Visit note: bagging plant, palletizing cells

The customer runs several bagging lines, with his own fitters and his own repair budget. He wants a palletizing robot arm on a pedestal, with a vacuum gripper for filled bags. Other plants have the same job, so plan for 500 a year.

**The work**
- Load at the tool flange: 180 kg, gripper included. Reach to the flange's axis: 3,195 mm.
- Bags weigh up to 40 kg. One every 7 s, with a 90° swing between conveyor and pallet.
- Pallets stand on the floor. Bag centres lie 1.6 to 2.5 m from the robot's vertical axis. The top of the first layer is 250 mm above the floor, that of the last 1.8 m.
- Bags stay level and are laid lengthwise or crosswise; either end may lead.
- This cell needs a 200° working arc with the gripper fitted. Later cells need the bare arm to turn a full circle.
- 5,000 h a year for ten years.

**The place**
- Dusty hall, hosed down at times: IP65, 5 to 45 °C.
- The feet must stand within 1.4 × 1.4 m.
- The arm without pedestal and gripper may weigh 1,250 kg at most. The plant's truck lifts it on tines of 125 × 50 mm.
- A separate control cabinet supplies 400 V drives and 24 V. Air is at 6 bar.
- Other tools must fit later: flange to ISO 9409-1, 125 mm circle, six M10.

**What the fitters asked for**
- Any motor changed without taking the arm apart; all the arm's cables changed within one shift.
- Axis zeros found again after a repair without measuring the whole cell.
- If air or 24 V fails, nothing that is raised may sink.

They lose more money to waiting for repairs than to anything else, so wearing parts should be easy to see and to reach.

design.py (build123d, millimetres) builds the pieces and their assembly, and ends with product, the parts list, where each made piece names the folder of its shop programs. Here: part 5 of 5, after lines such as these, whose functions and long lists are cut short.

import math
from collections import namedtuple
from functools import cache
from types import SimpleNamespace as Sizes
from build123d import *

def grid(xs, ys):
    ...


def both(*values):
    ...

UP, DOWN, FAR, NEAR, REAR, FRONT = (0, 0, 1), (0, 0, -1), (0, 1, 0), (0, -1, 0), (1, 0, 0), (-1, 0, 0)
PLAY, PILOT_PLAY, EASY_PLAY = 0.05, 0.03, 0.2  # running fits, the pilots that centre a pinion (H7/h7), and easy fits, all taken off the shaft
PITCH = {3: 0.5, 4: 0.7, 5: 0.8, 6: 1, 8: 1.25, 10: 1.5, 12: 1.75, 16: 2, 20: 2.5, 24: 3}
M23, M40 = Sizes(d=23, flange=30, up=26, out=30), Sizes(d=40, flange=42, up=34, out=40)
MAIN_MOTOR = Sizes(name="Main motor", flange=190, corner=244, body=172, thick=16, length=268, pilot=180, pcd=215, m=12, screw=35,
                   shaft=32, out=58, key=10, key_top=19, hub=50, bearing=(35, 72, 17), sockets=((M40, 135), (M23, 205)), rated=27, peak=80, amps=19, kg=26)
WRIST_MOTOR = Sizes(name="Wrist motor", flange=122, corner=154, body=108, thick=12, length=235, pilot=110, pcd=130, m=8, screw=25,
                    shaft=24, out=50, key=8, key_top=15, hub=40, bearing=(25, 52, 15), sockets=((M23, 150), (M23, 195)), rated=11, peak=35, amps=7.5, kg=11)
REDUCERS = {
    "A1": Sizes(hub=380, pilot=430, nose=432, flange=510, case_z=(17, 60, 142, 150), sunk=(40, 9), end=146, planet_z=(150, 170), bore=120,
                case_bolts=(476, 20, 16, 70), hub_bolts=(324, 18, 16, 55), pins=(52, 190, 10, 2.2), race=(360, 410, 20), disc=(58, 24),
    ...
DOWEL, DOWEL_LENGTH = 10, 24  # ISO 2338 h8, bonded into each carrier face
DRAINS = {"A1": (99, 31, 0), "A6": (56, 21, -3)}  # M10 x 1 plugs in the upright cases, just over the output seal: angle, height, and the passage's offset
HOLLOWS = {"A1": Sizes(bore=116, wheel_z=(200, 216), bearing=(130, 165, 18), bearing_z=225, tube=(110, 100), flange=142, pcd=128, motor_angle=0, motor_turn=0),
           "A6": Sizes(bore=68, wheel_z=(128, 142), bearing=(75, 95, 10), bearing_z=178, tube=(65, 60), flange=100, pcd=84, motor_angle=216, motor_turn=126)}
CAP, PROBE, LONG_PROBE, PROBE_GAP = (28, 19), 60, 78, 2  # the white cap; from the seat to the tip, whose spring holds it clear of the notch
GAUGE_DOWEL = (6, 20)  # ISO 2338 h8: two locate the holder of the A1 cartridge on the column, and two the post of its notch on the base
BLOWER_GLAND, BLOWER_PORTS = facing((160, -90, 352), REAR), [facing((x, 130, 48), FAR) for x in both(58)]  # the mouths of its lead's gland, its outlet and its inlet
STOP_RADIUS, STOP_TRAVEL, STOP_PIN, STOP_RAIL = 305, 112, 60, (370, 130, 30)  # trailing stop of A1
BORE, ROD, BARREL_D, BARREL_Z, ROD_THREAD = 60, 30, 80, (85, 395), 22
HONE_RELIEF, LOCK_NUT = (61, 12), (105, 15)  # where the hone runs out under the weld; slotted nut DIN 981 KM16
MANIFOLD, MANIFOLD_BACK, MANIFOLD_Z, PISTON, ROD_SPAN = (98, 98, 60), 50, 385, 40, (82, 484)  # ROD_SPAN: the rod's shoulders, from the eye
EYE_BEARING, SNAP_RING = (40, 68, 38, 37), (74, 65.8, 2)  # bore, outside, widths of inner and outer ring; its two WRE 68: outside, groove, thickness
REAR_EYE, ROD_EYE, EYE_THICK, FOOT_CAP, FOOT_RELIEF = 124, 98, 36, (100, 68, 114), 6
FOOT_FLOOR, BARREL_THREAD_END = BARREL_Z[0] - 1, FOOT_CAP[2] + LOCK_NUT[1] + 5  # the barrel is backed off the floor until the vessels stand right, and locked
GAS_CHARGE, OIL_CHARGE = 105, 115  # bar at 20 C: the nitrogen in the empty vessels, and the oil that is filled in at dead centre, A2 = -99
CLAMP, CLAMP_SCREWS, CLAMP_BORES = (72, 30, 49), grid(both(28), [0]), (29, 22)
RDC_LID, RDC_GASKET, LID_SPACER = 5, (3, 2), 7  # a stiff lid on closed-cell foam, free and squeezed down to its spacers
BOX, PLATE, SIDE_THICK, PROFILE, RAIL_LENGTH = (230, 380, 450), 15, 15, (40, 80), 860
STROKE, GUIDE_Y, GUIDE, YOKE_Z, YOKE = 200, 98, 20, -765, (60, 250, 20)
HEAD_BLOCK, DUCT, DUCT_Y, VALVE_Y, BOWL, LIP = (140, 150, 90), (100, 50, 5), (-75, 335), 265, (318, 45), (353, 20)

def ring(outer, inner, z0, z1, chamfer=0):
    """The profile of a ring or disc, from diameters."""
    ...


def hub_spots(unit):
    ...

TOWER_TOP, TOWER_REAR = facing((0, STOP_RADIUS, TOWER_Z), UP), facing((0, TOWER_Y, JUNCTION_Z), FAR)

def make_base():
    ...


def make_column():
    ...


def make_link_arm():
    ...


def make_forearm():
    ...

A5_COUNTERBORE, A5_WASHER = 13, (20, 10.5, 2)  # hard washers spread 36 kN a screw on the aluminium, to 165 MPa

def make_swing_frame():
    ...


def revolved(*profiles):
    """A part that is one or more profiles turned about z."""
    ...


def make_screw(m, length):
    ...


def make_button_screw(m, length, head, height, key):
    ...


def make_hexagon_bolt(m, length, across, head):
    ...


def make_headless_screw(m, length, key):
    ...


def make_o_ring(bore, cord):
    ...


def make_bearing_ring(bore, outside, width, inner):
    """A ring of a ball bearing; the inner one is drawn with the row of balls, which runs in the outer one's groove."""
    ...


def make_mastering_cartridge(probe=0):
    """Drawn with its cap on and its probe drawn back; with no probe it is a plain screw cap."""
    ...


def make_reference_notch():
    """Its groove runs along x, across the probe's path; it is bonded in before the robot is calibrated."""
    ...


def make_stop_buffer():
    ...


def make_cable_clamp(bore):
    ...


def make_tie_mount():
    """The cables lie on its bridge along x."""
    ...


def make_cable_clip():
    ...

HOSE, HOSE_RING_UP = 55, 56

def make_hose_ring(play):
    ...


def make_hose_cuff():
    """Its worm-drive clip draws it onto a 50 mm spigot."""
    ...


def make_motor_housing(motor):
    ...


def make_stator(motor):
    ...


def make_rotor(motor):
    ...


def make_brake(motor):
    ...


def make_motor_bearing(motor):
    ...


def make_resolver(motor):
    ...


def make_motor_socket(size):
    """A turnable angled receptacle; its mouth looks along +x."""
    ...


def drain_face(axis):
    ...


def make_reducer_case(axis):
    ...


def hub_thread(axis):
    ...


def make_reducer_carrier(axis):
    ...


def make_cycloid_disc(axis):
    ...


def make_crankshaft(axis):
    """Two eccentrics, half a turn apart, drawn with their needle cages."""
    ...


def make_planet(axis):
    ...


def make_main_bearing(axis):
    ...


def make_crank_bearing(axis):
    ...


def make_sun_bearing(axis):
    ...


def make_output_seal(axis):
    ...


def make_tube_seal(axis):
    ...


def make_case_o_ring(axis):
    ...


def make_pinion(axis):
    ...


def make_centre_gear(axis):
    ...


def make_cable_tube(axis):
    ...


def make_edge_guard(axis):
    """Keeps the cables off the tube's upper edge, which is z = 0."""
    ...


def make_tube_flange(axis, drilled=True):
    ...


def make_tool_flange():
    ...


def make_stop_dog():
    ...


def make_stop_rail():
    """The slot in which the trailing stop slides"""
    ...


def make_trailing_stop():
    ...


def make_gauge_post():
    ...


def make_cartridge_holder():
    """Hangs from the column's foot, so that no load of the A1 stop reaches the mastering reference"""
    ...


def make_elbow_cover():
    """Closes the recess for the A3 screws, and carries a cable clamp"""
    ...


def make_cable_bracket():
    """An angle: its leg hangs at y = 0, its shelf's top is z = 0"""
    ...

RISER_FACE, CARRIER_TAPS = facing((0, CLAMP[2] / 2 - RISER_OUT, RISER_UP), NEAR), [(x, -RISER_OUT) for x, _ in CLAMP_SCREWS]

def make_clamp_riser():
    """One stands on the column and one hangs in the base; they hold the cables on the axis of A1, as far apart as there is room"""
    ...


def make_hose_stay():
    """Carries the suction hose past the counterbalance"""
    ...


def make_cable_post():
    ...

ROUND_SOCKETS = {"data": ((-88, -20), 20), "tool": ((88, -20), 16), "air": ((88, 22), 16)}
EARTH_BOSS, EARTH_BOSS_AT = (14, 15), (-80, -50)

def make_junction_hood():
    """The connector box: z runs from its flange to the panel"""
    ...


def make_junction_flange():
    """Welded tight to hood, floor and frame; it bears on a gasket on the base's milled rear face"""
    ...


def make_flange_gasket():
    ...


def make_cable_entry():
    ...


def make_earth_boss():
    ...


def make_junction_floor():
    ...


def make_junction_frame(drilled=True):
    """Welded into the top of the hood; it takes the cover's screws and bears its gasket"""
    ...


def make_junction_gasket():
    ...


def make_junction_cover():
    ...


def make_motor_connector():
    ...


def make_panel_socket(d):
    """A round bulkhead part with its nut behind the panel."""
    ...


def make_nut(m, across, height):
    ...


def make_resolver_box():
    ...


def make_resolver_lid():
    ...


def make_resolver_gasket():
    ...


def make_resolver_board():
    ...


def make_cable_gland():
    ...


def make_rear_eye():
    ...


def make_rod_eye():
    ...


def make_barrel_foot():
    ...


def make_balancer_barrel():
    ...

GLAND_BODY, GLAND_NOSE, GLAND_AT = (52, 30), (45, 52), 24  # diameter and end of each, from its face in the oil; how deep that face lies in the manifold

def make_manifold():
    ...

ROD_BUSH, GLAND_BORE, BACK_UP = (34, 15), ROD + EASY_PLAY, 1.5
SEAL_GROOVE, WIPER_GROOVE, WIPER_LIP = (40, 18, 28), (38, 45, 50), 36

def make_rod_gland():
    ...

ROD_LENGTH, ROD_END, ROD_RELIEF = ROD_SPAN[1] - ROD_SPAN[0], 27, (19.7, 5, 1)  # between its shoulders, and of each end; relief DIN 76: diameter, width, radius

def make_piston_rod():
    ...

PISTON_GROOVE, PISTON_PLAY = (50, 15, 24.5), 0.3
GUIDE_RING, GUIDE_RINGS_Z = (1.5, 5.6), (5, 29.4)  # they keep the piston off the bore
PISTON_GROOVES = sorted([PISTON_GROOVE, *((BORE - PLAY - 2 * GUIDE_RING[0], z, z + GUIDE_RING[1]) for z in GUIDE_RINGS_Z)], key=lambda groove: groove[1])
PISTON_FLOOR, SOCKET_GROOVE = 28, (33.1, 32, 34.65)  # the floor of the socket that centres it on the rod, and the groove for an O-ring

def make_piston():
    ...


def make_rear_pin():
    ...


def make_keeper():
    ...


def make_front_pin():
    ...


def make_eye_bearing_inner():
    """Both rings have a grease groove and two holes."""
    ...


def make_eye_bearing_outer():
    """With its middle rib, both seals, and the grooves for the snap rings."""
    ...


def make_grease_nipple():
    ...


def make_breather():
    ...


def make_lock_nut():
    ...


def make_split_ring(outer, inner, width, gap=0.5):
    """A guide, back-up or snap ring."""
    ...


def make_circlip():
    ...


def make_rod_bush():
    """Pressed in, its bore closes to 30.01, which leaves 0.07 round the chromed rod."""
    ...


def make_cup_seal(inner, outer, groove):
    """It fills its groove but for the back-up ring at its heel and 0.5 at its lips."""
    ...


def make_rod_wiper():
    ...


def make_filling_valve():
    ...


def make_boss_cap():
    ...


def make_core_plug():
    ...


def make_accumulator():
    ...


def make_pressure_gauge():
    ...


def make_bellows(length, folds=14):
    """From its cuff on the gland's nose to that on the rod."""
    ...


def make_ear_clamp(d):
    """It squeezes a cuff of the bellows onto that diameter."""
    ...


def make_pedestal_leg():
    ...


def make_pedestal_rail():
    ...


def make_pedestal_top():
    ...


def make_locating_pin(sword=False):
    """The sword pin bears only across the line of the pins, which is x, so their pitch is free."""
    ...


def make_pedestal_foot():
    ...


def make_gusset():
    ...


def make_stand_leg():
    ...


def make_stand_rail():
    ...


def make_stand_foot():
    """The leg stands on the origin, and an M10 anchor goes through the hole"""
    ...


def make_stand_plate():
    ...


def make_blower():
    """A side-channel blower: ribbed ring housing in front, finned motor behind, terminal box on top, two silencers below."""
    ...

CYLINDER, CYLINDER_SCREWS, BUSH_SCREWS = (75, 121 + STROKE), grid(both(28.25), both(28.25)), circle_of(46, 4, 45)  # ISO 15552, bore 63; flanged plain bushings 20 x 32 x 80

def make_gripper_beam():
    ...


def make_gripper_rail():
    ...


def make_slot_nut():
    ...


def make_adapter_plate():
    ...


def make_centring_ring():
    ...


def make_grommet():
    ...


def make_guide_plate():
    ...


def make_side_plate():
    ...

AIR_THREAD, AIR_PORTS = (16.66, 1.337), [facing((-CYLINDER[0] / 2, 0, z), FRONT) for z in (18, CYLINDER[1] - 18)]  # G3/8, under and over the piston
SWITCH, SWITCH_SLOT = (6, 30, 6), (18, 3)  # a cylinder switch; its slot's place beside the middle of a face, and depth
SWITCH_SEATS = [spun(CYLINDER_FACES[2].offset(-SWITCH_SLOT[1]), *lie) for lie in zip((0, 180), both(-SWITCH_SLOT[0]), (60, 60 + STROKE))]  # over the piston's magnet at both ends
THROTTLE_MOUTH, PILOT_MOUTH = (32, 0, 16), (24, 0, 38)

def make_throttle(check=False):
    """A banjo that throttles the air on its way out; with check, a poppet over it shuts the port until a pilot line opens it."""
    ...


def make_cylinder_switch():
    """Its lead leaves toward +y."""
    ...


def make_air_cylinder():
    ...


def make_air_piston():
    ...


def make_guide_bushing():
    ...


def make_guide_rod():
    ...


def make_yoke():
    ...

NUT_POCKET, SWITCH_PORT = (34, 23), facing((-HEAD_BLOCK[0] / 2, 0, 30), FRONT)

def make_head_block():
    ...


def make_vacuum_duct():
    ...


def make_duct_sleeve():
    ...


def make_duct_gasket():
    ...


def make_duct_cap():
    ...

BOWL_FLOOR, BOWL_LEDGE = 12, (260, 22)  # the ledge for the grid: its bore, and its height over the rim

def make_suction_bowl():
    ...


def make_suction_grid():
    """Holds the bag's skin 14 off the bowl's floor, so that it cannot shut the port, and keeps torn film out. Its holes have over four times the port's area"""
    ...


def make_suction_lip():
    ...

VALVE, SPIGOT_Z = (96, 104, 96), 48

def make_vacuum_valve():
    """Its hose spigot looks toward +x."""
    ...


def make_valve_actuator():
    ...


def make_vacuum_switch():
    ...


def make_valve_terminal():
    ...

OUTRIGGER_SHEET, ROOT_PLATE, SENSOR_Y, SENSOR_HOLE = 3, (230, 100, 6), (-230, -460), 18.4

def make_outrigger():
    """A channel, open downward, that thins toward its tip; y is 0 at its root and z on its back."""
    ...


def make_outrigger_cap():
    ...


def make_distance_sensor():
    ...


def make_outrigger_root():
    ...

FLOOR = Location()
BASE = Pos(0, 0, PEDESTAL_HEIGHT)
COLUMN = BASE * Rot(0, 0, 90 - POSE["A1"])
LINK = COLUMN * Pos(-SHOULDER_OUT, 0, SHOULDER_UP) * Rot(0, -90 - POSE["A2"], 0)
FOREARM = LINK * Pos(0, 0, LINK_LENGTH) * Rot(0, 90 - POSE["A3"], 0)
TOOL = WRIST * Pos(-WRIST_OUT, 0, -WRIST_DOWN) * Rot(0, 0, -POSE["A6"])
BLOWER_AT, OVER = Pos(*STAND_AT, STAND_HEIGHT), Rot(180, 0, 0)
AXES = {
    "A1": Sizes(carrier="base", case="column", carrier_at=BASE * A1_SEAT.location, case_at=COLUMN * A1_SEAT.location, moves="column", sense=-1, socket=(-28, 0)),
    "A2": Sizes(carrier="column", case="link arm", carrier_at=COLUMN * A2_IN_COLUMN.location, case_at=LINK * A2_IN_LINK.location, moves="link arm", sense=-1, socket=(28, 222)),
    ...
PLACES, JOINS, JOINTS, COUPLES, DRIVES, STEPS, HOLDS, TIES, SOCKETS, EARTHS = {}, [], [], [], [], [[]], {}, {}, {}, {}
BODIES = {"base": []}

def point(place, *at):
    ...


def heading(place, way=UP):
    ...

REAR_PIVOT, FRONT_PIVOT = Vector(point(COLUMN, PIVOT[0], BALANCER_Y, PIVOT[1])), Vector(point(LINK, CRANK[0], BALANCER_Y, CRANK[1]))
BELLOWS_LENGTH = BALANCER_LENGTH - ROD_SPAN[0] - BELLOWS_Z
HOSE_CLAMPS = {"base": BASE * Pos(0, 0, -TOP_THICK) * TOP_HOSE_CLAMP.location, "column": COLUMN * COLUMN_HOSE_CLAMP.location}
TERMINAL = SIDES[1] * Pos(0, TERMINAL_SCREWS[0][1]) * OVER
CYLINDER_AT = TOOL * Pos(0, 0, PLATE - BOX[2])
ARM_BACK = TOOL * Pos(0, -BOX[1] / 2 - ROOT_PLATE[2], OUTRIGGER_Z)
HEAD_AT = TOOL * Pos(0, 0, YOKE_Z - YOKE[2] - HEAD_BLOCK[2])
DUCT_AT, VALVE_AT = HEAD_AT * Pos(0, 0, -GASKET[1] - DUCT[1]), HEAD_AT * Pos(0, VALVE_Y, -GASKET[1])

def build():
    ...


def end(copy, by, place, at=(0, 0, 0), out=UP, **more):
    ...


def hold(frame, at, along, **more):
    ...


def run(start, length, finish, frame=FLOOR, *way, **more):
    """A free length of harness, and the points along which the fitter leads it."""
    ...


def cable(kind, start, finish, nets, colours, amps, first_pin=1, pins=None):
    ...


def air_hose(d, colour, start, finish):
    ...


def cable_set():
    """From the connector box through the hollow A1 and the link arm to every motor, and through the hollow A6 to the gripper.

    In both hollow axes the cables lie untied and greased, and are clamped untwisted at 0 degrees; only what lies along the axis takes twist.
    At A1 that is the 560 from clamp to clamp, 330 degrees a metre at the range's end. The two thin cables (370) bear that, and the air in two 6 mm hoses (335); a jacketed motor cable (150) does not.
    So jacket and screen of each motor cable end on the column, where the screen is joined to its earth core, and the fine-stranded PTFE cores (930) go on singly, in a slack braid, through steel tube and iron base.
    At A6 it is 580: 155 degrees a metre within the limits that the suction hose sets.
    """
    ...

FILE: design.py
def gripper_lines():
    """Sensors and air lines of the gripper, all ending on its valve terminal."""
    port = lambda by, at, out: end("Valve terminal-1", by, TERMINAL, at, out, keyed="by its label")
    sensor = lambda start, finish, signal: cable("3x0.25 robot cable", start, finish, ["L+", "L-", signal], ["brown", "blue", "black"], [0.05, 0.05, 0.02], pins=(1, 3, 4))
    air_line = lambda name, d, valve, cylinder, length, *way: {"name": name, "after": "Throttle valve-1", "ends": {"valve": valve | {"after": "Valve terminal-1"}, "cylinder": cylinder},
                                                               "runs": [run("valve", length, "cylinder", TOOL, *way)], "cables": [air_hose(d, "blue", "valve", "cylinder")]}
    lower, upper = (CYLINDER_AT * face.location for face in AIR_PORTS)
    switches = [end(f"Cylinder switch-{k}", "lead", CYLINDER_AT * seat.location, (0, SWITCH[1] / 2, SWITCH[2] / 2), FAR) for k, seat in enumerate(SWITCH_SEATS, 1)]
    return [
        {"name": "Distance sensors",
         "ends": {**{f"sensor {k}": end(f"Distance sensor-{k}", "lead", ARM_BACK, (0, at, 16)) for k, at in enumerate(SENSOR_Y, 1)},
                  "input 1": port("M8 3", (-33, 35, 22), FAR), "input 2": port("M8 3", (-14, 35, 22), FAR)},
         "holds": {"back": TIES["back"], "beam": TIES["beam"], "fork": hold(TOOL, (55, 70, -335), FAR)},
         "runs": [run("sensor 1", 185, "back", ARM_BACK, (5, -205, 48), (25, -150, 15)), run("sensor 2", 420, "back", ARM_BACK, (5, -430, 48), (30, -350, 8), (35, -200, 5)),
                  run("back", 335, "beam", TOOL, (70, -225, -100), (100, -215, -170), (140, -180, -245)), run("beam", 245, "fork", TOOL, (55, -90, -275)),
                  run("fork", 120, "input 1", TOOL, (38, 135, -340)), run("fork", 130, "input 2", TOOL, (20, 135, -340))],
         "cables": [sensor(f"input {k}", f"sensor {k}", f"HEIGHT{k}") for k in (1, 2)]},
        air_line("Slide down", 6, port("fitting", (42, -22, 19), REAR), end("Throttle valve-1", "fitting", upper, THROTTLE_MOUTH, REAR), 195, (-85, 135, -195), (-70, 85, -145)),
        air_line("Slide up", 6, port("fitting", (34, 35, 9), FAR), end("Throttle check valve-1", "fitting", lower, THROTTLE_MOUTH, REAR), 225, (-40, 150, -325), (-48, 118, -360), (-53, 80, -405)),
        air_line("Slide release", 4, port("fitting", (42, 0, 19), REAR), end("Throttle check valve-1", "fitting", lower, PILOT_MOUTH, REAR), 260, (-66, 145, -250), (-64, 115, -300), (-66, 85, -365), (-74, 55, -408)),
        {"name": "Lower end switch", "ends": {"input": port("M8 3", (22, -35, 19), NEAR), "switch": switches[0]}, "holds": {"cylinder": TIES["cylinder"]},
         "runs": [run("switch", 125, "cylinder", TOOL, (-12, 44, -310)), run("cylinder", 235, "input", TOOL, (-12, 52, -180), (-26, 90, -130), (-24, 140, -135))], "cables": [sensor("input", "switch", "SLIDE_DOWN")]},
        {"name": "Upper end switch", "ends": {"input": port("M8 3", (-22, -35, 19), NEAR), "switch": switches[1]},
         "runs": [run("switch", 270, "input", TOOL, (19, 50, -226), (21, 82, -222), (23, 96, -170), (24, 110, -130), (24, 142, -132))], "cables": [sensor("input", "switch", "SLIDE_UP")]},
        {"name": "Suction head",
         "ends": {"valve": port("fitting", (28, 35, 22), FAR), "input 3": port("M8 3", (5, 35, 22), FAR),
                  "pilot": end("Valve actuator-1", "fitting", VALVE_AT, (0, -21, VALVE[2] + 14), NEAR), "switch": end("Vacuum switch-1", "lead", HEAD_AT * SWITCH_PORT.location, (0, 0, 34))},
         "holds": {"grommet": TIES["grommet"], "yoke": TIES["yoke"]},
         "runs": [run("valve", 220, "grommet", TOOL, (5, 148, -325), (45, 122, -360)), run("input 3", 180, "grommet", TOOL, (20, 140, -338), (46, 121, -365)),
                  run("grommet", 350, "yoke", TOOL, (55, 135, -600), cover="red spiral"),
                  run("yoke", 195, "pilot", TOOL, (30, 140, -820), (10, 195, -775)), run("yoke", 335, "switch", TOOL, (0, 115, -840), (-110, 85, -845), (-145, 30, -845))],
         "cables": [air_hose(4, "red", "valve", "pilot"), sensor("input 3", "switch", "VACUUM")]},
        {"name": "Blower lead", "ends": {"box": end("Blower-1", "lead", BLOWER_AT * BLOWER_GLAND.location), "cabinet": {"by": "open", "at": [230, 600, 6], "out": NEAR}},
         "runs": [run("box", 1150, "cabinet", BLOWER_AT, (215, -88, 325), (240, -55, 180), (235, 110, -190), (222, 380, -345))],
         "cables": [cable("4x1.5 cable", "box", "cabinet", ["L1", "L2", "L3", "PE"], ["brown", "black", "grey", "green-yellow"], [6.5, 6.5, 6.5, 0])]}]


def suction_hose():
    """From the blower's inlet, up behind the pedestal, in a free length between its clamps on pedestal and column, over the column, through the three rings, and in a loop to the vacuum valve."""
    way = [(body, point(frame, *spot)) for body, frame, spots in (
        ("base", BLOWER_AT * BLOWER_PORTS[1].location, [(0, 0, 10), (0, 0, 150), (0, 0, 450)]),
        ("base", FLOOR, [(130, 690, 600), (215, 605, 930)]),
        ("base", HOSE_CLAMPS["base"], [(0, y, HOSE_RING_UP) for y in (25, 0, -25)]),
        ("base", FLOOR, [(265, 570, 1265), (400, 480, 1360), (535, 200, 1410), (620, -130, 1425), (655, -380, 1425)]),
        ("column", COLUMN, [(585, -545, 295), (488, -545, 362), (416, -410, 438), (344, -258, 546)]),
        ("column", HOSE_CLAMPS["column"], [(0, y, HOSE_RING_UP) for y in (-25, 0, 25)]),
        ("column", COLUMN, [(255, -205, 790), (232, -150, 920), (250, 150, 975), (330, 430, 750), (170, 480, 510), (-80, 480, 464), (-320, 470, 560)]),
        ("link arm", LINK, [(0, 410, 330), (0, 398, 520), (25, 400, 1150)]),
        ("forearm", FOREARM, [(-170, 350, 125), (-520, 215, 65), (-780, 146, 0)]),
        ("tool", TOOL, [(375, 230, 290), (356, 265, 67), (480, 265, -200), (590, 265, -445)]),
        ("suction head", VALVE_AT * Pos(0, 0, SPIGOT_Z), [(595, 0, 210), (480, 0, 40), (290, 0, -15), (115, 0, 0)])) for spot in spots]
    spots = [Vector(at) for _, at in way]
    ways = [point(Pos((b - a).normalized())) for a, b in zip(spots[:1] + spots[:-1], spots[1:] + spots[-1:])]
    return {"d": HOSE, "finish": "#ecdccb plastic", "through": [[body, at, along] for (body, at), along in zip(way, ways)]}


# ---------------------------------------------------------------------------------------------- list of pieces

ORANGE, BLUE_GREY, BLACK, WHITE = "#ff6a14 paint", "#a7bac4 paint", "#1b1b1d paint", "#f2f2ee paint"
IRON, A356, S235, S355, DC01, C45, CRMO, GEAR_STEEL, ALU = ("ductile iron", "aluminium A356", "mild steel S235", "structural steel S355", "steel DC01", "steel C45", "alloy steel 42CrMo4",
                                                            "case-hardening steel 16MnCr5", "aluminium 6061-T6")
MADE = [
    (S355, BLUE_GREY, ["Pedestal top"]),
    (S235, BLUE_GREY, ["Pedestal leg", "Pedestal rail", "Pedestal foot", "Gusset", "Stand plate", "Stand leg", "Stand rail", "Stand foot"]),
    (IRON, "#45413e paint", ["Base"]),
    (IRON, ORANGE, ["Rotating column", "Link arm"]),
    (A356, ORANGE, ["Forearm", "Swing frame"]),
    (A356, BLACK, ["Resolver box"]),
    (S355, ORANGE, ["Stop dog", "Cartridge holder"]),
    (ALU, ORANGE, ["Elbow cover"]),
    (S355, BLACK, ["Stop rail", "Rear eye", "Rod eye", "Barrel foot", "Balancer barrel", "Manifold"]),
    (S235, BLACK, ["Cable bracket", "Clamp riser", "Keeper", "Junction frame", "Junction flange", "Resolver lid"]),
    (DC01, BLACK, ["Junction hood", "Junction floor", "Junction cover"]),
    (C45, "blackened steel", ["Tool flange", "Centring ring", "Rod gland"]),
    (C45, "zinc steel", ["Reference notch"]),
    (CRMO, "blackened steel", ["Trailing stop", "Rear pin", "Front pin"]),
    (CRMO, "chrome", ["Piston rod"]),
    (C45, "steel", ["Piston"]),
    (GEAR_STEEL, "steel", [*(f"{axis} pinion" for axis in AXES), *(f"{axis} centre gear" for axis in HOLLOWS)]),
    (S355, "chrome", [f"{axis} {part}" for axis in HOLLOWS for part in ("cable tube", "tube flange")]),
    (ALU, "black anodised", ["Gauge post", "Cable post", "Hose stay", "Yoke"]),
    (ALU, "aluminium", ["Adapter plate", "Side plate", "Guide plate", "Head block", "Suction bowl", "Duct cap", "Duct sleeve"]),
    ("aluminium 6063-T6", "aluminium", ["Gripper beam", "Gripper rail", "Vacuum duct"]),
    ("aluminium 5052-H32", WHITE, ["Outrigger", "Outrigger root", "Outrigger cap"]),
    ("hardened shaft steel", "steel", ["Guide rod"]),
    ("stainless steel 304", "stainless steel", ["Suction grid"]),
    ("foam", "grey foam", ["Suction lip", "Resolver gasket"]),
    ("rubber NBR", "black rubber", ["Junction gasket", "Flange gasket", "Duct gasket"]),
    ("FR4", "green", ["Resolver board"]),
]


def thread(d, pitch, z0, z1, spots=((0, 0),), male=True):
    return [{"male": male, "d": d, "pitch": pitch, "from": [*spot, z0], "to": [*spot, z1]} for spot in spots]


def port_thread(d, pitch, face, depth):
    return {"male": False, "d": d, "pitch": pitch, "from": point(face.location), "to": point(face.location, 0, 0, -depth)}


def bought(name, finish, grams, material="steel", threads=None):
    return {"bought": name, "finish": finish, "material": material, "grams": round(grams, 1), **({"threads": threads} if threads else {})}

def piece_list():
    pieces = {name: {"folder": name.lower().replace(" ", "_"), "material": material, "finish": finish} for material, finish, names in MADE for name in names}
    relief = ROD_RELIEF[1]
    pieces["Piston rod"]["threads"] = thread(ROD_THREAD, 1.5, -relief, -ROD_END) + thread(ROD_THREAD, 1.5, ROD_LENGTH + relief, ROD_LENGTH + ROD_END)
    pieces["Piston"]["threads"] = thread(ROD_THREAD, 1.5, PISTON_FLOOR, 0, male=False)
    pieces["Rod eye"]["threads"] = [{"male": False, "d": ROD_THREAD, "pitch": 1.5, "from": [0, -ROD_SPAN[0], 0], "to": [0, ROD_END + 3 - ROD_SPAN[0], 0]}]
    pieces["Balancer barrel"]["threads"] = thread(BARREL_D, 2, BARREL_Z[0], BARREL_THREAD_END)
    pieces["Barrel foot"]["threads"] = thread(BARREL_D, 2, FOOT_CAP[2], FOOT_FLOOR + FOOT_RELIEF, male=False)
    for axis, unit in REDUCERS.items():
        name, grams = f"{axis} two-stage cycloidal reducer, {unit.flange} across, {unit.rated} N m, with main bearings and seals", 1000 * unit.kg
        taps = thread(unit.hub_bolts[2], PITCH[unit.hub_bolts[2]], 0, hub_thread(axis), hub_spots(unit), male=False) + thread(6, 1, 0, 13, CARRIER_TAPS * (axis == "A1"), male=False)
        drain = [port_thread(10, 1, drain_face(axis), 10)] if axis in DRAINS else None
        pieces |= {f"{axis} reducer case": bought(name, ORANGE, 0.3 * grams, threads=drain), f"{axis} reducer carrier": bought(name, "blackened steel", 0.39 * grams, threads=taps)}
        pieces |= {f"{axis} {part}": bought(name, "steel", share * grams) for part, share in (("cycloid disc", 0.09), ("crankshaft", 0.012), ("planet", 0.008 if unit.offset else 0.018), ("main bearing", 0.028), ("crank bearing", 0.0018))}
        pieces |= {f"{axis} {part}": bought(name, "black rubber", unit.hub * share, "rubber FKM") for part, share in (("output seal", 0.3), ("case O-ring", 0.04))}
        if axis in HOLLOWS:
            bore, outside, width = HOLLOWS[axis].bearing
            pieces[f"{axis} edge guard"] = bought(f"ribbed edge protection bush for a {HOLLOWS[axis].tube[1]} mm bore", "black plastic", 10, "PA6")
            pieces |= {f"{axis} tube seal": bought(name, "black rubber", 40, "rubber FKM"), f"{axis} sun bearing": bought(name, "steel", bore * width * width / 48)}
            pieces |= {f"{axis} gear bearing {part}": bought(f"ball bearing 68{bore // 5} ({bore} x {outside} x {width})", "steel", bore * width * width / 95) for part in ("inner", "outer")}
    for motor, power, brake in ((MAIN_MOTOR, "7 kW", "53 N m "), (WRIST_MOTOR, "2.8 kW", "")):  # without gas, A2's brake must hold 46 N m
        name = f"AC servomotor 400 V {power}, {motor.rated} N m on {motor.amps} A at rest, to 4500 rpm, with shaft seal, 24 V {brake}holding brake, resolver and temperature sensor"
        if motor is MAIN_MOTOR:
            pieces[f"{motor.name} power socket"] = bought(name, "nickel", 260)
        pieces |= {f"{motor.name} {part}": bought(name, finish, 1000 * motor.kg * share) for part, finish, share in (
            ("housing", BLACK, 0.22), ("stator", "copper", 0.42), ("rotor", "steel", 0.22), ("bearing", "steel", 0.012), ("brake", "zinc steel", 0.1), ("resolver", "brass", 0.008), ("socket", "nickel", 0.004))}
    pieces |= {name: {"bought": f"ORING {name.split()[1]}", "material": "rubber NBR"} for name in PLACES if name.startswith("O-ring")}
    pieces |= {f"O-ring {size}": {"bought": f"ORING {size}", "material": "TPU"} for size in ("30x2", "47x3")}  # the counterbalance's are of polyurethane, 92 Shore A: good for 400 bar on their gaps of 0.05
    # Screws are grade 10.9 at the A5 carrier (on 300 HV washers), the rear pin and the stop rail, 12.9 at the reducers' other joints, and 8.8 elsewhere.
    # All of them, the set screws, the studs and both ends of the piston rod go in with thread locker, and taper threads with sealant.
    pieces |= {name: {"bought": f"ISO4762 {name.split()[1]}", "finish": "blackened steel"} for name in PLACES if name.startswith("Screw")}
    for size, finish in (*((size, ORANGE) for size in ("M8x40", "M10x40", "M12x60", "M16x70", "M16x120")), ("M12x35", "zinc steel"), ("M8x25", "zinc steel")):
        pieces[f"Screw {size}"]["finish"] = finish
    pieces |= {f"Cable clamp {bore}": bought(f"two-shell cable clamp with elastomer liner, bore {bore}", "black plastic", 70, "PA6") for bore in CLAMP_BORES}
    eye_bearing, cylinder, valve = "sealed two-row full-complement cylindrical roller bearing NNF 5008 (40 x 68 x 38)", "air cylinder ISO 15552 63 x 200 with end cushions, magnet piston and lengthened rod", "air-piloted 3/2 vacuum valve DN40, opened by its spring and shut by air, with flange seal"
    return pieces | {
        "Set screw M5x5": {"bought": "ISO4026 M5x5"}, "Dowel 10x24": {"bought": "ISO2338 10x24"}, "Dowel 6x20": {"bought": "ISO2338 6x20"}, "Locating pin": {"bought": "ISO2338 20x50"},
        "Bolt M24x55": {"bought": "ISO4017 M24x55", "finish": "blackened steel"}, "Washer M24": {"bought": "ISO7089 M24"}, "Nut M5": {"bought": "ISO4032 M5"},
        "Nut M16x1.5": {"bought": "ISO4035 M16x1.5"}, "Washer M6": {"bought": "ISO7089 M6"}, "Washer M10": {"bought": "ISO7089 M10"},
        "Button screw M5x12": {"bought": "ISO7380 M5x12", "finish": "stainless steel"},
        "Sword pin": bought("hardened flat-sided locating pin 20 x 50", "steel", 95),
        "Rod nut": bought("self-locking nut ISO 10512 M16 x 1.5", "zinc steel", 36, threads=thread(16, 1.5, 0, 19, male=False)),
        "Bonded seal M6": bought("bonded sealing washer 6.7 x 11 x 1", "zinc steel", 0.4), "Bonded seal M8": bought("bonded sealing washer 8.7 x 14 x 1", "zinc steel", 0.6),
        "Hose cuff": bought("hose cuff 50 with worm-drive clip", "grey rubber", 70, "rubber NBR"),
        "Nut M18x1": bought("sensor nut M18 x 1", "nickel", 6, "brass", thread(18, 1, 0, 4, male=False)),
        "Nut M20x1.5": bought("gland lock nut M20 x 1.5", "nickel", 6, "brass", thread(20, 1.5, 0, 4, male=False)),
        "Slot nut M8": bought("slot nut M8 for 8 mm slots", "zinc steel", 12, threads=thread(8, 1.25, -1, -11, male=False)),
        "Oil plug": bought("sealing plug DIN 906 M18 x 1.5", ORANGE, 15, threads=thread(18, 1.5, 0, -10)),
        "Drain plug": bought("magnetic sealing plug DIN 906 M10 x 1", "blackened steel", 4, threads=thread(10, 1, 0, -8)),
        "Manifold plug": bought("sealing plug DIN 906 M12 x 1.5", "blackened steel", 6, threads=thread(12, 1.5, 0, -10)),
        **{name: bought(f"mastering cartridge M8 x 1 with cap and sprung probe, {probe} long, 6 stroke", "white plastic", 30, threads=thread(8, 1, 0, -10))
           for name, probe in (("Mastering cartridge", PROBE), ("Long mastering cartridge", LONG_PROBE))},
        "Hole cap": bought("screw cap M8 x 1", "white plastic", 8, "PA6", thread(8, 1, 0, -10)),
        "Stop buffer": bought("polyurethane stop buffer 36 x 24 on an M8 stud", "#ff8a3c plastic", 45, "TPU", thread(8, 1.25, 0, -12)),
        "Boss cap": bought("ribbed push-in cap for a 66 mm bore", "white plastic", 15, "HDPE"),
        "Core plug": bought("blanking plug for a 46 mm hole", "black rubber", 8, "rubber NBR"),
        "Eye bearing inner": bought(eye_bearing, "steel", 330), "Eye bearing outer": bought(eye_bearing, "steel", 210),
        "Snap ring": bought("circlip WRE 68, a spring clip without lugs", "blackened steel", 13, "spring steel") | {"flexible": True},
        "Gland circlip": bought("circlip DIN 471 45 x 1.75", "blackened steel", 7.5, "spring steel") | {"flexible": True},
        "Grease nipple": bought("grease nipple DIN 71412 A M8 x 1", "zinc steel", 4, threads=thread(8, 1, 0, -5.5)),
        "Breather": bought("breather filter M8 x 1, sintered bronze, 5 um", "bronze", 6, "brass", thread(8, 1, 0, -6)),
        "Barrel lock nut": bought("slotted lock nut DIN 981 KM16, M80 x 2", "blackened steel", 400, threads=thread(BARREL_D, 2, 0, LOCK_NUT[1], male=False)),
        "Piston guide ring": bought("split guide ring of PTFE-bronze strip 5.6 x 1.5 for a 60 mm bore", "bronze", 5, "PTFE") | {"flexible": True},
        "Rod bush": bought("bronze guide bush 30 D7 x 34 x 15 with spiral oil groove", "bronze", 27, "phosphor bronze"),
        "Rod seal": bought("hydraulic rod seal 30 x 40 x 8, polyurethane 94 Shore A, 400 bar", "blue plastic", 5, "TPU"),
        "Piston seal": bought("hydraulic piston seal 60 x 50 x 7.5, polyurethane 94 Shore A, 400 bar", "blue plastic", 8, "TPU"),
        "Rod wiper": bought("rod wiper 30 x 38 x 5/8", "black rubber", 3, "rubber NBR"),
        **{f"{name} back-up ring": bought(f"scarf-cut back-up ring {size} x {BACK_UP}", "white plastic", 1, "acetal (POM)") | {"flexible": True}
           for name, size in (("Rod", "30 x 40"), ("Piston", "50 x 60"))},
        "Bellows": bought("rod bellows of coated fabric, cuffs 45 and 30, 66 across, 50 to 360 long", "black rubber", 70, "fabric"),
        "Large ear clamp": bought("stepless ear clamp 48.5 x 7, open band", "stainless steel", 6, "stainless steel 304") | {"flexible": True},
        "Small ear clamp": bought("stepless ear clamp 33.1 x 7", "stainless steel", 4, "stainless steel 304"),
        "Accumulator": bought(f"hydraulic diaphragm accumulator 0.95 l 330 bar, M18 x 1.5 stud with ISO 9974-2 sealing ring, nitrogen at {GAS_CHARGE} bar, filled to {OIL_CHARGE} bar", BLACK, 4400, threads=thread(18, 1.5, 0, -12)),
        "Pressure gauge": bought("pressure gauge 50 mm 400 bar, taper thread M12 x 1.5", BLACK, 140, threads=thread(12, 1.5, 0, -10)),
        "Filling valve": bought("filling valve with rupture disc 330 bar, taper thread M12 x 1.5", "brass", 25, threads=thread(12, 1.5, 0, -10)),
        "Grommet": bought("slit strain-relief grommet 18 x 9", "black rubber", 4, "rubber NBR"),
        "Tie mount": bought("cable tie mount 19 x 19 for structural adhesive", "black plastic", 1, "PA6"),
        "Hose ring": bought("hose guide ring 58 on an M8 stud", "black plastic", 90, "PA6", thread(8, 1.25, 0, -10)),
        "Cable gland": bought("screened cable gland M12 x 1.5", "nickel", 14, "brass", thread(12, 1.5, 0, -8)),
        "Motor connector": bought("modular heavy-duty bulkhead connector size 32B with flange seal, 690 V: 10 contacts of 70 A, 6 of 40 A, 12 of 10 A, and a leading earth with a rail for 8 cores", "grey paint", 900, "aluminium"),
        "Cable entry": bought("split cable entry frame IP66 with flange seal and slit multi-hole strain-relief grommets", "black plastic", 180, "PA6"),
        "Earth boss": bought("weld boss 14 x 15, tapped M6", "steel", 15, threads=thread(6, 1, EARTH_BOSS[1], 3, male=False)),
        "Cable clip": bought("rubber-lined loop clamp DIN 3016, 13 x 20", "zinc steel", 12),
        "Lid spacer": bought("spacer 7 x 4.3 x 2", "nickel", 0.4, "brass"),
        "Hose clamp": bought("hinged hose clamp 55 on an M8 stud", "white plastic", 90, "PA6", thread(8, 1.25, 0, -10)),
        "Data socket": bought("M17 bulkhead feed-through with seal, plugged on both sides, 8 poles", "nickel", 40, "brass", thread(20, 1.5, 0, -18)),
        "Tool socket": bought("M12 bulkhead feed-through with seal, plugged on both sides, 4 poles", "nickel", 25, "brass", thread(16, 1.5, 0, -18)),
        "Air socket": bought("push-in bulkhead fitting for 8 mm hose", "nickel", 25, "brass", thread(16, 1.5, 0, -18)),
        "Blower": bought("side-channel blower 400 V 3 kW with silencers, inlet filter and relief valve 0.3 bar", "#2f66c4 paint", 34000, "aluminium"),
        "Air cylinder": bought(cylinder, "aluminium", 2500, "aluminium", thread(8, 1.25, 0, 18, CYLINDER_SCREWS, male=False) + [port_thread(*AIR_THREAD, port, 12) for port in AIR_PORTS]),
        "Throttle valve": bought("exhaust throttle G3/8 for 6 mm hose, with lock nut", "nickel", 55, "brass", thread(*AIR_THREAD, 0, -9)),
        "Throttle check valve": bought("exhaust throttle with pilot-operated check valve G3/8 for 6 mm hose, pilot 4 mm", "nickel", 110, "brass", thread(*AIR_THREAD, 0, -9)),
        "Cylinder switch": bought("magnetic cylinder switch 24 V PNP with slot clamp and M8 lead", "black plastic", 5, "PA6"),
        "Air piston": bought(cylinder, "chrome", 1250, threads=thread(16, 1.5, YOKE_Z + BOX[2] - PLATE, YOKE_Z + BOX[2] - PLATE - 40)),
        "Guide bushing": bought("flanged plain linear bearing 20 x 32 x 80 with polymer liners", "aluminium", 130, "aluminium"),
        "Vacuum valve": bought(valve, "#a8243a paint", 1300, "aluminium"), "Valve actuator": bought(valve, WHITE, 300, "aluminium"),
        "Vacuum switch": bought("vacuum switch 24 V, M10 x 1", "black plastic", 40, threads=thread(10, 1, 0, -8)),
        "Valve terminal": bought("valve terminal 24 V, two bistable 5/2 valves and a spring-return 3/2 valve, IO-Link with eight inputs", "grey plastic", 600, "aluminium", thread(5, 0.8, 0, 8, grid(both(50), [0]), male=False)),
        "Distance sensor": bought("laser distance sensor M18, 24 V", "white plastic", 70, threads=thread(18, 1, 0, -95)),
    }


def copies(piece, shape):
    return [place * shape for place in PLACES[piece]]


def move(seconds, slide=0, **angles):
    return {"move": {**angles, "A5": -angles["A2"] - angles["A3"], "tool slide": slide}, "seconds": seconds}


if __name__ == "__main__":
    build()
    assembly = Compound(children=[
        *copies("Pedestal top", make_pedestal_top()),  # Pedestal top
        *copies("Pedestal leg", make_pedestal_leg()),  # Pedestal leg
        *copies("Pedestal rail", make_pedestal_rail()),  # Pedestal rail
        *copies("Pedestal foot", make_pedestal_foot()),  # Pedestal foot
        *copies("Gusset", make_gusset()),  # Gusset
        *copies("Stand plate", make_stand_plate()),  # Stand plate
        *copies("Stand leg", make_stand_leg()),  # Stand leg
        *copies("Stand rail", make_stand_rail()),  # Stand rail
        *copies("Stand foot", make_stand_foot()),  # Stand foot
        *copies("Blower", make_blower()),  # Blower
        *copies("Hose cuff", make_hose_cuff()),  # Hose cuff
        *copies("Base", make_base()),  # Base
        *copies("Rotating column", make_column()),  # Rotating column
        *copies("Link arm", make_link_arm()),  # Link arm
        *copies("Forearm", make_forearm()),  # Forearm
        *copies("Swing frame", make_swing_frame()),  # Swing frame
        *copies("Tool flange", make_tool_flange()),  # Tool flange
        *copies("Gauge post", make_gauge_post()),  # Gauge post
        *copies("Stop dog", make_stop_dog()),  # Stop dog
        *copies("Stop rail", make_stop_rail()),  # Stop rail
        *copies("Trailing stop", make_trailing_stop()),  # Trailing stop
        *copies("Elbow cover", make_elbow_cover()),  # Elbow cover
        *copies("A1 reducer case", make_reducer_case("A1")),  # A1 reducer case
        *copies("A1 reducer carrier", make_reducer_carrier("A1")),  # A1 reducer carrier
        *copies("A1 cycloid disc", make_cycloid_disc("A1")),  # A1 cycloid disc
        *copies("A1 crankshaft", make_crankshaft("A1")),  # A1 crankshaft
        *copies("A1 planet", make_planet("A1")),  # A1 planet
        *copies("A1 main bearing", make_main_bearing("A1")),  # A1 main bearing
        *copies("A1 crank bearing", make_crank_bearing("A1")),  # A1 crank bearing
        *copies("A1 output seal", make_output_seal("A1")),  # A1 output seal
        *copies("A1 case O-ring", make_case_o_ring("A1")),  # A1 case O-ring
        *copies("A1 pinion", make_pinion("A1")),  # A1 pinion
        *copies("A1 centre gear", make_centre_gear("A1")),  # A1 centre gear
        *copies("A1 cable tube", make_cable_tube("A1")),  # A1 cable tube
        *copies("A1 tube flange", make_tube_flange("A1")),  # A1 tube flange
        *copies("A1 tube seal", make_tube_seal("A1")),  # A1 tube seal
        *copies("A1 edge guard", make_edge_guard("A1")),  # A1 edge guard
        *copies("A1 sun bearing", make_sun_bearing("A1")),  # A1 sun bearing
        *copies("A1 gear bearing inner", make_bearing_ring(*HOLLOWS["A1"].bearing, inner=True)),  # A1 gear bearing inner
        *copies("A1 gear bearing outer", make_bearing_ring(*HOLLOWS["A1"].bearing, inner=False)),  # A1 gear bearing outer
        *copies("A2 reducer case", make_reducer_case("A2")),  # A2 reducer case
        *copies("A2 reducer carrier", make_reducer_carrier("A2")),  # A2 reducer carrier
        *copies("A2 cycloid disc", make_cycloid_disc("A2")),  # A2 cycloid disc
        *copies("A2 crankshaft", make_crankshaft("A2")),  # A2 crankshaft
        *copies("A2 planet", make_planet("A2")),  # A2 planet
        *copies("A2 main bearing", make_main_bearing("A2")),  # A2 main bearing
        *copies("A2 crank bearing", make_crank_bearing("A2")),  # A2 crank bearing
        *copies("A2 output seal", make_output_seal("A2")),  # A2 output seal
        *copies("A2 case O-ring", make_case_o_ring("A2")),  # A2 case O-ring
        *copies("A2 pinion", make_pinion("A2")),  # A2 pinion
        *copies("A3 reducer case", make_reducer_case("A3")),  # A3 reducer case
        *copies("A3 reducer carrier", make_reducer_carrier("A3")),  # A3 reducer carrier
        *copies("A3 cycloid disc", make_cycloid_disc("A3")),  # A3 cycloid disc
        *copies("A3 crankshaft", make_crankshaft("A3")),  # A3 crankshaft
        *copies("A3 planet", make_planet("A3")),  # A3 planet
        *copies("A3 main bearing", make_main_bearing("A3")),  # A3 main bearing
        *copies("A3 crank bearing", make_crank_bearing("A3")),  # A3 crank bearing
        *copies("A3 output seal", make_output_seal("A3")),  # A3 output seal
        *copies("A3 case O-ring", make_case_o_ring("A3")),  # A3 case O-ring
        *copies("A3 pinion", make_pinion("A3")),  # A3 pinion
        *copies("A5 reducer case", make_reducer_case("A5")),  # A5 reducer case
        *copies("A5 reducer carrier", make_reducer_carrier("A5")),  # A5 reducer carrier
        *copies("A5 cycloid disc", make_cycloid_disc("A5")),  # A5 cycloid disc
        *copies("A5 crankshaft", make_crankshaft("A5")),  # A5 crankshaft
        *copies("A5 planet", make_planet("A5")),  # A5 planet
        *copies("A5 main bearing", make_main_bearing("A5")),  # A5 main bearing
        *copies("A5 crank bearing", make_crank_bearing("A5")),  # A5 crank bearing
        *copies("A5 output seal", make_output_seal("A5")),  # A5 output seal
        *copies("A5 case O-ring", make_case_o_ring("A5")),  # A5 case O-ring
        *copies("A5 pinion", make_pinion("A5")),  # A5 pinion
        *copies("A6 reducer case", make_reducer_case("A6")),  # A6 reducer case
        *copies("A6 reducer carrier", make_reducer_carrier("A6")),  # A6 reducer carrier
        *copies("A6 cycloid disc", make_cycloid_disc("A6")),  # A6 cycloid disc
        *copies("A6 crankshaft", make_crankshaft("A6")),  # A6 crankshaft
        *copies("A6 planet", make_planet("A6")),  # A6 planet
        *copies("A6 main bearing", make_main_bearing("A6")),  # A6 main bearing
        *copies("A6 crank bearing", make_crank_bearing("A6")),  # A6 crank bearing
        *copies("A6 output seal", make_output_seal("A6")),  # A6 output seal
        *copies("A6 case O-ring", make_case_o_ring("A6")),  # A6 case O-ring
        *copies("A6 pinion", make_pinion("A6")),  # A6 pinion
        *copies("A6 centre gear", make_centre_gear("A6")),  # A6 centre gear
        *copies("A6 cable tube", make_cable_tube("A6")),  # A6 cable tube
        *copies("A6 tube flange", make_tube_flange("A6")),  # A6 tube flange
        *copies("A6 tube seal", make_tube_seal("A6")),  # A6 tube seal
        *copies("A6 edge guard", make_edge_guard("A6")),  # A6 edge guard
        *copies("A6 sun bearing", make_sun_bearing("A6")),  # A6 sun bearing
        *copies("A6 gear bearing inner", make_bearing_ring(*HOLLOWS["A6"].bearing, inner=True)),  # A6 gear bearing inner
        *copies("A6 gear bearing outer", make_bearing_ring(*HOLLOWS["A6"].bearing, inner=False)),  # A6 gear bearing outer
        *copies("Main motor housing", make_motor_housing(MAIN_MOTOR)),  # Main motor housing
        *copies("Main motor stator", make_stator(MAIN_MOTOR)),  # Main motor stator
        *copies("Main motor rotor", make_rotor(MAIN_MOTOR)),  # Main motor rotor
        *copies("Main motor bearing", make_motor_bearing(MAIN_MOTOR)),  # Main motor bearing
        *copies("Main motor brake", make_brake(MAIN_MOTOR)),  # Main motor brake
        *copies("Main motor resolver", make_resolver(MAIN_MOTOR)),  # Main motor resolver
        *copies("Main motor socket", make_motor_socket(M23)),  # Main motor socket
        *copies("Main motor power socket", make_motor_socket(M40)),  # Main motor power socket
        *copies("Wrist motor housing", make_motor_housing(WRIST_MOTOR)),  # Wrist motor housing
        *copies("Wrist motor stator", make_stator(WRIST_MOTOR)),  # Wrist motor stator
        *copies("Wrist motor rotor", make_rotor(WRIST_MOTOR)),  # Wrist motor rotor
        *copies("Wrist motor bearing", make_motor_bearing(WRIST_MOTOR)),  # Wrist motor bearing
        *copies("Wrist motor brake", make_brake(WRIST_MOTOR)),  # Wrist motor brake
        *copies("Wrist motor resolver", make_resolver(WRIST_MOTOR)),  # Wrist motor resolver
        *copies("Wrist motor socket", make_motor_socket(M23)),  # Wrist motor socket
        *copies("Rear pin", make_rear_pin()),  # Rear pin
        *copies("Keeper", make_keeper()),  # Keeper
        *copies("Front pin", make_front_pin()),  # Front pin
        *copies("Rear eye", make_rear_eye()),  # Rear eye
        *copies("Barrel foot", make_barrel_foot()),  # Barrel foot
        *copies("Balancer barrel", make_balancer_barrel()),  # Balancer barrel
        *copies("Manifold", make_manifold()),  # Manifold
        *copies("Piston rod", make_piston_rod()),  # Piston rod
        *copies("Piston", make_piston()),  # Piston
        *copies("Rod eye", make_rod_eye()),  # Rod eye
        *copies("Rod bush", make_rod_bush()),  # Rod bush
        *copies("Rod gland", make_rod_gland()),  # Rod gland
        *copies("Gland circlip", make_circlip()),  # Gland circlip
        *copies("Rod wiper", make_rod_wiper()),  # Rod wiper
        *copies("Rod seal", make_cup_seal(ROD - 1.1, SEAL_GROOVE[0] + 0.6, SEAL_GROOVE)),  # Rod seal
        *copies("Piston seal", make_cup_seal(PISTON_GROOVE[0] - 0.4, BORE + 1.2, PISTON_GROOVE)),  # Piston seal
        *copies("Rod back-up ring", make_split_ring(SEAL_GROOVE[0], ROD, BACK_UP)),  # Rod back-up ring
        *copies("Piston back-up ring", make_split_ring(BORE - PLAY, PISTON_GROOVE[0], BACK_UP)),  # Piston back-up ring
        *copies("Piston guide ring", make_split_ring(BORE - PLAY, PISTON_GROOVES[0][0], GUIDE_RING[1] - 0.2, gap=2)),  # Piston guide ring
        *copies("Snap ring", make_split_ring(*SNAP_RING, gap=5)),  # Snap ring
        *copies("Barrel lock nut", make_lock_nut()),  # Barrel lock nut
        *copies("Breather", make_breather()),  # Breather
        *copies("Grease nipple", make_grease_nipple()),  # Grease nipple
        *copies("Eye bearing inner", make_eye_bearing_inner()),  # Eye bearing inner
        *copies("Eye bearing outer", make_eye_bearing_outer()),  # Eye bearing outer
        *copies("Accumulator", make_accumulator()),  # Accumulator
        *copies("Pressure gauge", make_pressure_gauge()),  # Pressure gauge
        *copies("Filling valve", make_filling_valve()),  # Filling valve
        *copies("Cable bracket", make_cable_bracket()),  # Cable bracket
        *copies("Clamp riser", make_clamp_riser()),  # Clamp riser
        *copies("Cable post", make_cable_post()),  # Cable post
        *copies("Hose stay", make_hose_stay()),  # Hose stay
        *copies("Hose ring", make_hose_ring(play=3)),  # Hose ring
        *copies("Hose clamp", make_hose_ring(play=0)),  # Hose clamp
        *copies("Resolver box", make_resolver_box()),  # Resolver box
        *copies("Resolver board", make_resolver_board()),  # Resolver board
        *copies("Resolver gasket", make_resolver_gasket()),  # Resolver gasket
        *copies("Resolver lid", make_resolver_lid()),  # Resolver lid
        *copies("Cable gland", make_cable_gland()),  # Cable gland
        *copies("Junction hood", make_junction_hood()),  # Junction hood
        *copies("Junction floor", make_junction_floor()),  # Junction floor
        *copies("Junction frame", make_junction_frame()),  # Junction frame
        *copies("Junction cover", make_junction_cover()),  # Junction cover
        *copies("Junction gasket", make_junction_gasket()),  # Junction gasket
        *copies("Junction flange", make_junction_flange()),  # Junction flange
        *copies("Flange gasket", make_flange_gasket()),  # Flange gasket
        *copies("Cable entry", make_cable_entry()),  # Cable entry
        *copies("Earth boss", make_earth_boss()),  # Earth boss
        *copies("Cable clip", make_cable_clip()),  # Cable clip
        *copies("Lid spacer", revolved(ring(LID_SPACER, 4.3, 0, RDC_GASKET[1]))),  # Lid spacer
        *copies("Tie mount", make_tie_mount()),  # Tie mount
        *copies("Grommet", make_grommet()),  # Grommet
        *copies("Motor connector", make_motor_connector()),  # Motor connector
        *copies("Stop buffer", make_stop_buffer()),  # Stop buffer
        *copies("Mastering cartridge", make_mastering_cartridge(PROBE)),  # Mastering cartridge
        *copies("Cartridge holder", make_cartridge_holder()),  # Cartridge holder
        *copies("Long mastering cartridge", make_mastering_cartridge(LONG_PROBE)),  # Long mastering cartridge
        *copies("Reference notch", make_reference_notch()),  # Reference notch
        *copies("Hole cap", make_mastering_cartridge()),  # Hole cap
        *copies("Boss cap", make_boss_cap()),  # Boss cap
        *copies("Core plug", make_core_plug()),  # Core plug
        *copies("Centring ring", make_centring_ring()),  # Centring ring
        *copies("Adapter plate", make_adapter_plate()),  # Adapter plate
        *copies("Side plate", make_side_plate()),  # Side plate
        *copies("Gripper beam", make_gripper_beam()),  # Gripper beam
        *copies("Gripper rail", make_gripper_rail()),  # Gripper rail
        *copies("Guide plate", make_guide_plate()),  # Guide plate
        *copies("Air cylinder", make_air_cylinder()),  # Air cylinder
        *copies("Air piston", make_air_piston()),  # Air piston
        *copies("Throttle valve", make_throttle()),  # Throttle valve
        *copies("Throttle check valve", make_throttle(check=True)),  # Throttle check valve
        *copies("Cylinder switch", make_cylinder_switch()),  # Cylinder switch
        *copies("Guide bushing", make_guide_bushing()),  # Guide bushing
        *copies("Guide rod", make_guide_rod()),  # Guide rod
        *copies("Yoke", make_yoke()),  # Yoke
        *copies("Head block", make_head_block()),  # Head block
        *copies("Vacuum duct", make_vacuum_duct()),  # Vacuum duct
        *copies("Duct cap", make_duct_cap()),  # Duct cap
        *copies("Duct sleeve", make_duct_sleeve()),  # Duct sleeve
        *copies("Duct gasket", make_duct_gasket()),  # Duct gasket
        *copies("Suction bowl", make_suction_bowl()),  # Suction bowl
        *copies("Suction grid", make_suction_grid()),  # Suction grid
        *copies("Suction lip", make_suction_lip()),  # Suction lip
        *copies("Vacuum valve", make_vacuum_valve()),  # Vacuum valve
        *copies("Valve actuator", make_valve_actuator()),  # Valve actuator
        *copies("Vacuum switch", make_vacuum_switch()),  # Vacuum switch
        *copies("Valve terminal", make_valve_terminal()),  # Valve terminal
        *copies("Outrigger root", make_outrigger_root()),  # Outrigger root
        *copies("Outrigger", make_outrigger()),  # Outrigger
        *copies("Outrigger cap", make_outrigger_cap()),  # Outrigger cap
        *copies("Distance sensor", make_distance_sensor()),  # Distance sensor
        *copies("Bellows", make_bellows(BELLOWS_LENGTH)),  # Bellows
        *copies("Large ear clamp", make_ear_clamp(GLAND_NOSE[0])),  # Large ear clamp
        *copies("Small ear clamp", make_ear_clamp(ROD)),  # Small ear clamp
        *copies("Cable clamp 29", make_cable_clamp(29)),  # Cable clamp 29
        *copies("Cable clamp 22", make_cable_clamp(22)),  # Cable clamp 22
        *copies("Data socket", make_panel_socket(ROUND_SOCKETS["data"][1])),  # Data socket
        *copies("Tool socket", make_panel_socket(ROUND_SOCKETS["tool"][1])),  # Tool socket
        *copies("Air socket", make_panel_socket(ROUND_SOCKETS["air"][1])),  # Air socket
        *copies("Manifold plug", make_headless_screw(12, 10, 6)),  # Manifold plug
        *copies("Oil plug", make_headless_screw(18, 10, 8)),  # Oil plug
        *copies("Drain plug", make_headless_screw(10, 8, 5)),  # Drain plug
        *copies("Set screw M5x5", make_headless_screw(5, 5, 2.5)),  # Set screw M5x5
        *copies("Button screw M5x12", make_button_screw(5, 12, 9.5, 2.75, 3)),  # Button screw M5x12
        *copies("Dowel 10x24", revolved(ring(DOWEL - 0.022, 0, 0, DOWEL_LENGTH, 1))),  # Dowel 10x24
        *copies("Dowel 6x20", revolved(ring(GAUGE_DOWEL[0] - 0.02, 0, 0, GAUGE_DOWEL[1], 0.6))),  # Dowel 6x20
        *copies("Locating pin", make_locating_pin()),  # Locating pin
        *copies("Sword pin", make_locating_pin(sword=True)),  # Sword pin
        *copies("Bolt M24x55", make_hexagon_bolt(24, 55, 36, 15)),  # Bolt M24x55
        *copies("Washer M24", revolved(ring(44, 25, 0, 4))),  # Washer M24
        *copies("Slot nut M8", make_slot_nut()),  # Slot nut M8
        *copies("Nut M5", make_nut(5, 8, 4.7)),  # Nut M5
        *copies("Nut M16x1.5", make_nut(16, 24, 8)),  # Nut M16x1.5
        *copies("Nut M18x1", make_nut(18, 24, 4)),  # Nut M18x1
        *copies("Nut M20x1.5", make_nut(20, 24, 4)),  # Nut M20x1.5
        *copies("Rod nut", make_nut(16, 24, 19)),  # Rod nut
        *copies("Washer M6", revolved(ring(12, 6.4, 0, 1.6))),  # Washer M6
        *copies("Washer M10", revolved(ring(*A5_WASHER[:2], 0, A5_WASHER[2]))),  # Washer M10
        *copies("Bonded seal M6", revolved(ring(11, 6.7, 0, 1))),  # Bonded seal M6
        *copies("Bonded seal M8", revolved(ring(14, 8.7, 0, 1))),  # Bonded seal M8
        *copies("Screw M3x8", make_screw(3, 8)),  # Screw M3x8
        *copies("Screw M4x16", make_screw(4, 16)),  # Screw M4x16
        *copies("Screw M5x10", make_screw(5, 10)),  # Screw M5x10
        *copies("Screw M5x16", make_screw(5, 16)),  # Screw M5x16
        *copies("Screw M5x20", make_screw(5, 20)),  # Screw M5x20
        *copies("Screw M5x30", make_screw(5, 30)),  # Screw M5x30
        *copies("Screw M6x12", make_screw(6, 12)),  # Screw M6x12
        *copies("Screw M6x16", make_screw(6, 16)),  # Screw M6x16
        *copies("Screw M6x20", make_screw(6, 20)),  # Screw M6x20
        *copies("Screw M6x30", make_screw(6, 30)),  # Screw M6x30
        *copies("Screw M6x55", make_screw(6, 55)),  # Screw M6x55
        *copies("Screw M6x60", make_screw(6, 60)),  # Screw M6x60
        *copies("Screw M8x12", make_screw(8, 12)),  # Screw M8x12
        *copies("Screw M8x16", make_screw(8, 16)),  # Screw M8x16
        *copies("Screw M8x20", make_screw(8, 20)),  # Screw M8x20
        *copies("Screw M8x25", make_screw(8, 25)),  # Screw M8x25
        *copies("Screw M8x30", make_screw(8, 30)),  # Screw M8x30
        *copies("Screw M8x35", make_screw(8, 35)),  # Screw M8x35
        *copies("Screw M8x40", make_screw(8, 40)),  # Screw M8x40
        *copies("Screw M8x65", make_screw(8, 65)),  # Screw M8x65
        *copies("Screw M8x80", make_screw(8, 80)),  # Screw M8x80
        *copies("Screw M10x35", make_screw(10, 35)),  # Screw M10x35
        *copies("Screw M10x40", make_screw(10, 40)),  # Screw M10x40
        *copies("Screw M12x35", make_screw(12, 35)),  # Screw M12x35
        *copies("Screw M12x40", make_screw(12, 40)),  # Screw M12x40
        *copies("Screw M12x50", make_screw(12, 50)),  # Screw M12x50
        *copies("Screw M12x60", make_screw(12, 60)),  # Screw M12x60
        *copies("Screw M16x55", make_screw(16, 55)),  # Screw M16x55
        *copies("Screw M16x70", make_screw(16, 70)),  # Screw M16x70
        *copies("Screw M16x120", make_screw(16, 120)),  # Screw M16x120
        *copies("O-ring 30x2", make_o_ring(30, 2)),  # O-ring 30x2
        *copies("O-ring 47x3", make_o_ring(47, 3)),  # O-ring 47x3
        *copies("O-ring 64x3", make_o_ring(64, 3)),  # O-ring 64x3
        *copies("O-ring 74x3", make_o_ring(74, 3)),  # O-ring 74x3
        *copies("O-ring 104x3", make_o_ring(104, 3)),  # O-ring 104x3
        *copies("O-ring 109x3", make_o_ring(109, 3)),  # O-ring 109x3
        *copies("O-ring 174x3", make_o_ring(174, 3)),  # O-ring 174x3
    ])
    product = {
        "name": "Five-axis palletizing robot, 180 kg, 3195 mm reach, on a pedestal with a vacuum bag gripper",
        "yearly": 500,
        "pieces": piece_list(),
        "bodies": BODIES,
        "joins": JOINS,
        "joints": sorted(JOINTS, key=lambda joint: joint["name"] not in AXES) + [  # the dog's buffers push the trailing stop to either end of its slot, so that A1 turns more than once round
            {"name": "trailing stop", "type": "slide", "on": "base", "moves": "trailing stop", "at": point(BASE * TOWER_TOP.location), "axis": REAR, "range": [-STOP_TRAVEL, STOP_TRAVEL]}],
        "couples": COUPLES,
        "followers": [{"joint": "trailing stop", "between": ["Trailing stop-1", "Stop buffer-1", "Stop buffer-2"], "pushed": True}],
        "loops": [{"between": ["balancer rod", "link arm"], "at": list(FRONT_PIVOT), "axis": heading(COLUMN, FAR)}],
        "slings": [["Bellows-1", "balancer", "balancer rod"]],  # clamped on gland and rod, it folds between 68 and 315 long
        "drives": DRIVES,

        "tools": [{"on": "Tool flange-1", "at": point(TOOL), "payload_kg": 180}],  # with the gripper; at 0.3 bar its lip holds 2.1 kN, five times a 40 kg bag, and 1.59 kN if the skin lies on the grid
        # All supplies come from the controller's cabinet, whose stop circuit cuts the drives and lets the brakes fall in.
        # X30: 400 V from five servo amplifiers, 19 A (57 A peak) on 70 A contacts to A1, A2 and A3 and 7.5 A (24 A peak) on 40 A contacts to A5 and A6; 24 V, up to 2 A to each brake in the same cable.
        # X31: 24 V, fused at 0.5 A, and RS-422 for the resolver board; its sockets J1 to J5 serve each motor's resolver, which has an exciter of its own, and temperature sensor by four twisted pairs.
        # X41: 24 V, 0.6 A and IO-Link for the valve terminal, which reads both distance sensors, both end switches of the slide and the vacuum switch. Air at 6 bar works the slide, its check valve and the vacuum valve.
        # The blower has a lead of its own: 400 V, 6.5 A from a hand-operated motor circuit breaker with a 400 V undervoltage release, so it runs on without 24 V.
        # Earth: each motor's core earths the casting that it is screwed to; connector box, base and link arm, which carry no motor, have a wire and a screw of their own.
        "harnesses": [cable_set(), *gripper_lines()],
        # The suction hose hangs outside A1 and A6. Between its clamps lie 2030; wound round the column it takes 1490 at the pallet and 1600 at A1's end, +185.
        # While it is fitted, the cell's software limits keep A1 over -50, which takes in its mastering angle, and A6 within 90 degrees of this pose.
        "cables": [suction_hose()],
        "order": STEPS[0],
        "show": [move(1, A1=0, A2=12, A3=6, A6=0),
                 move(1, STROKE, A1=0, A2=-14, A3=-2, A6=0),
                 move(1.4, STROKE, A1=75, A2=0, A3=-25, A6=-90),
                 move(1, A1=75, A2=24, A3=-24, A6=-90),
                 move(0.8, STROKE, A1=45, A2=-5, A3=-8, A6=-45),
                 move(0.8, A1=0, A2=0, A3=0, A6=0)],
        "stands": False,
        "mounted": [f"{piece}-{k}" for piece in ("Pedestal foot", "Stand foot") for k in (1, 2, 3, 4)],
        "spec": {"grams": 1093000 + 600000 + 50000,
                 "ip": 65, "flows": [{"of": "air", "bar": 0.3, "in": point(HEAD_AT, 0, 0, -DUCT[1] - BOWL_FLOOR / 2), "out": point(HEAD_AT, 95, VALVE_Y, SPIGOT_Z), "bore": 36}]},
    }
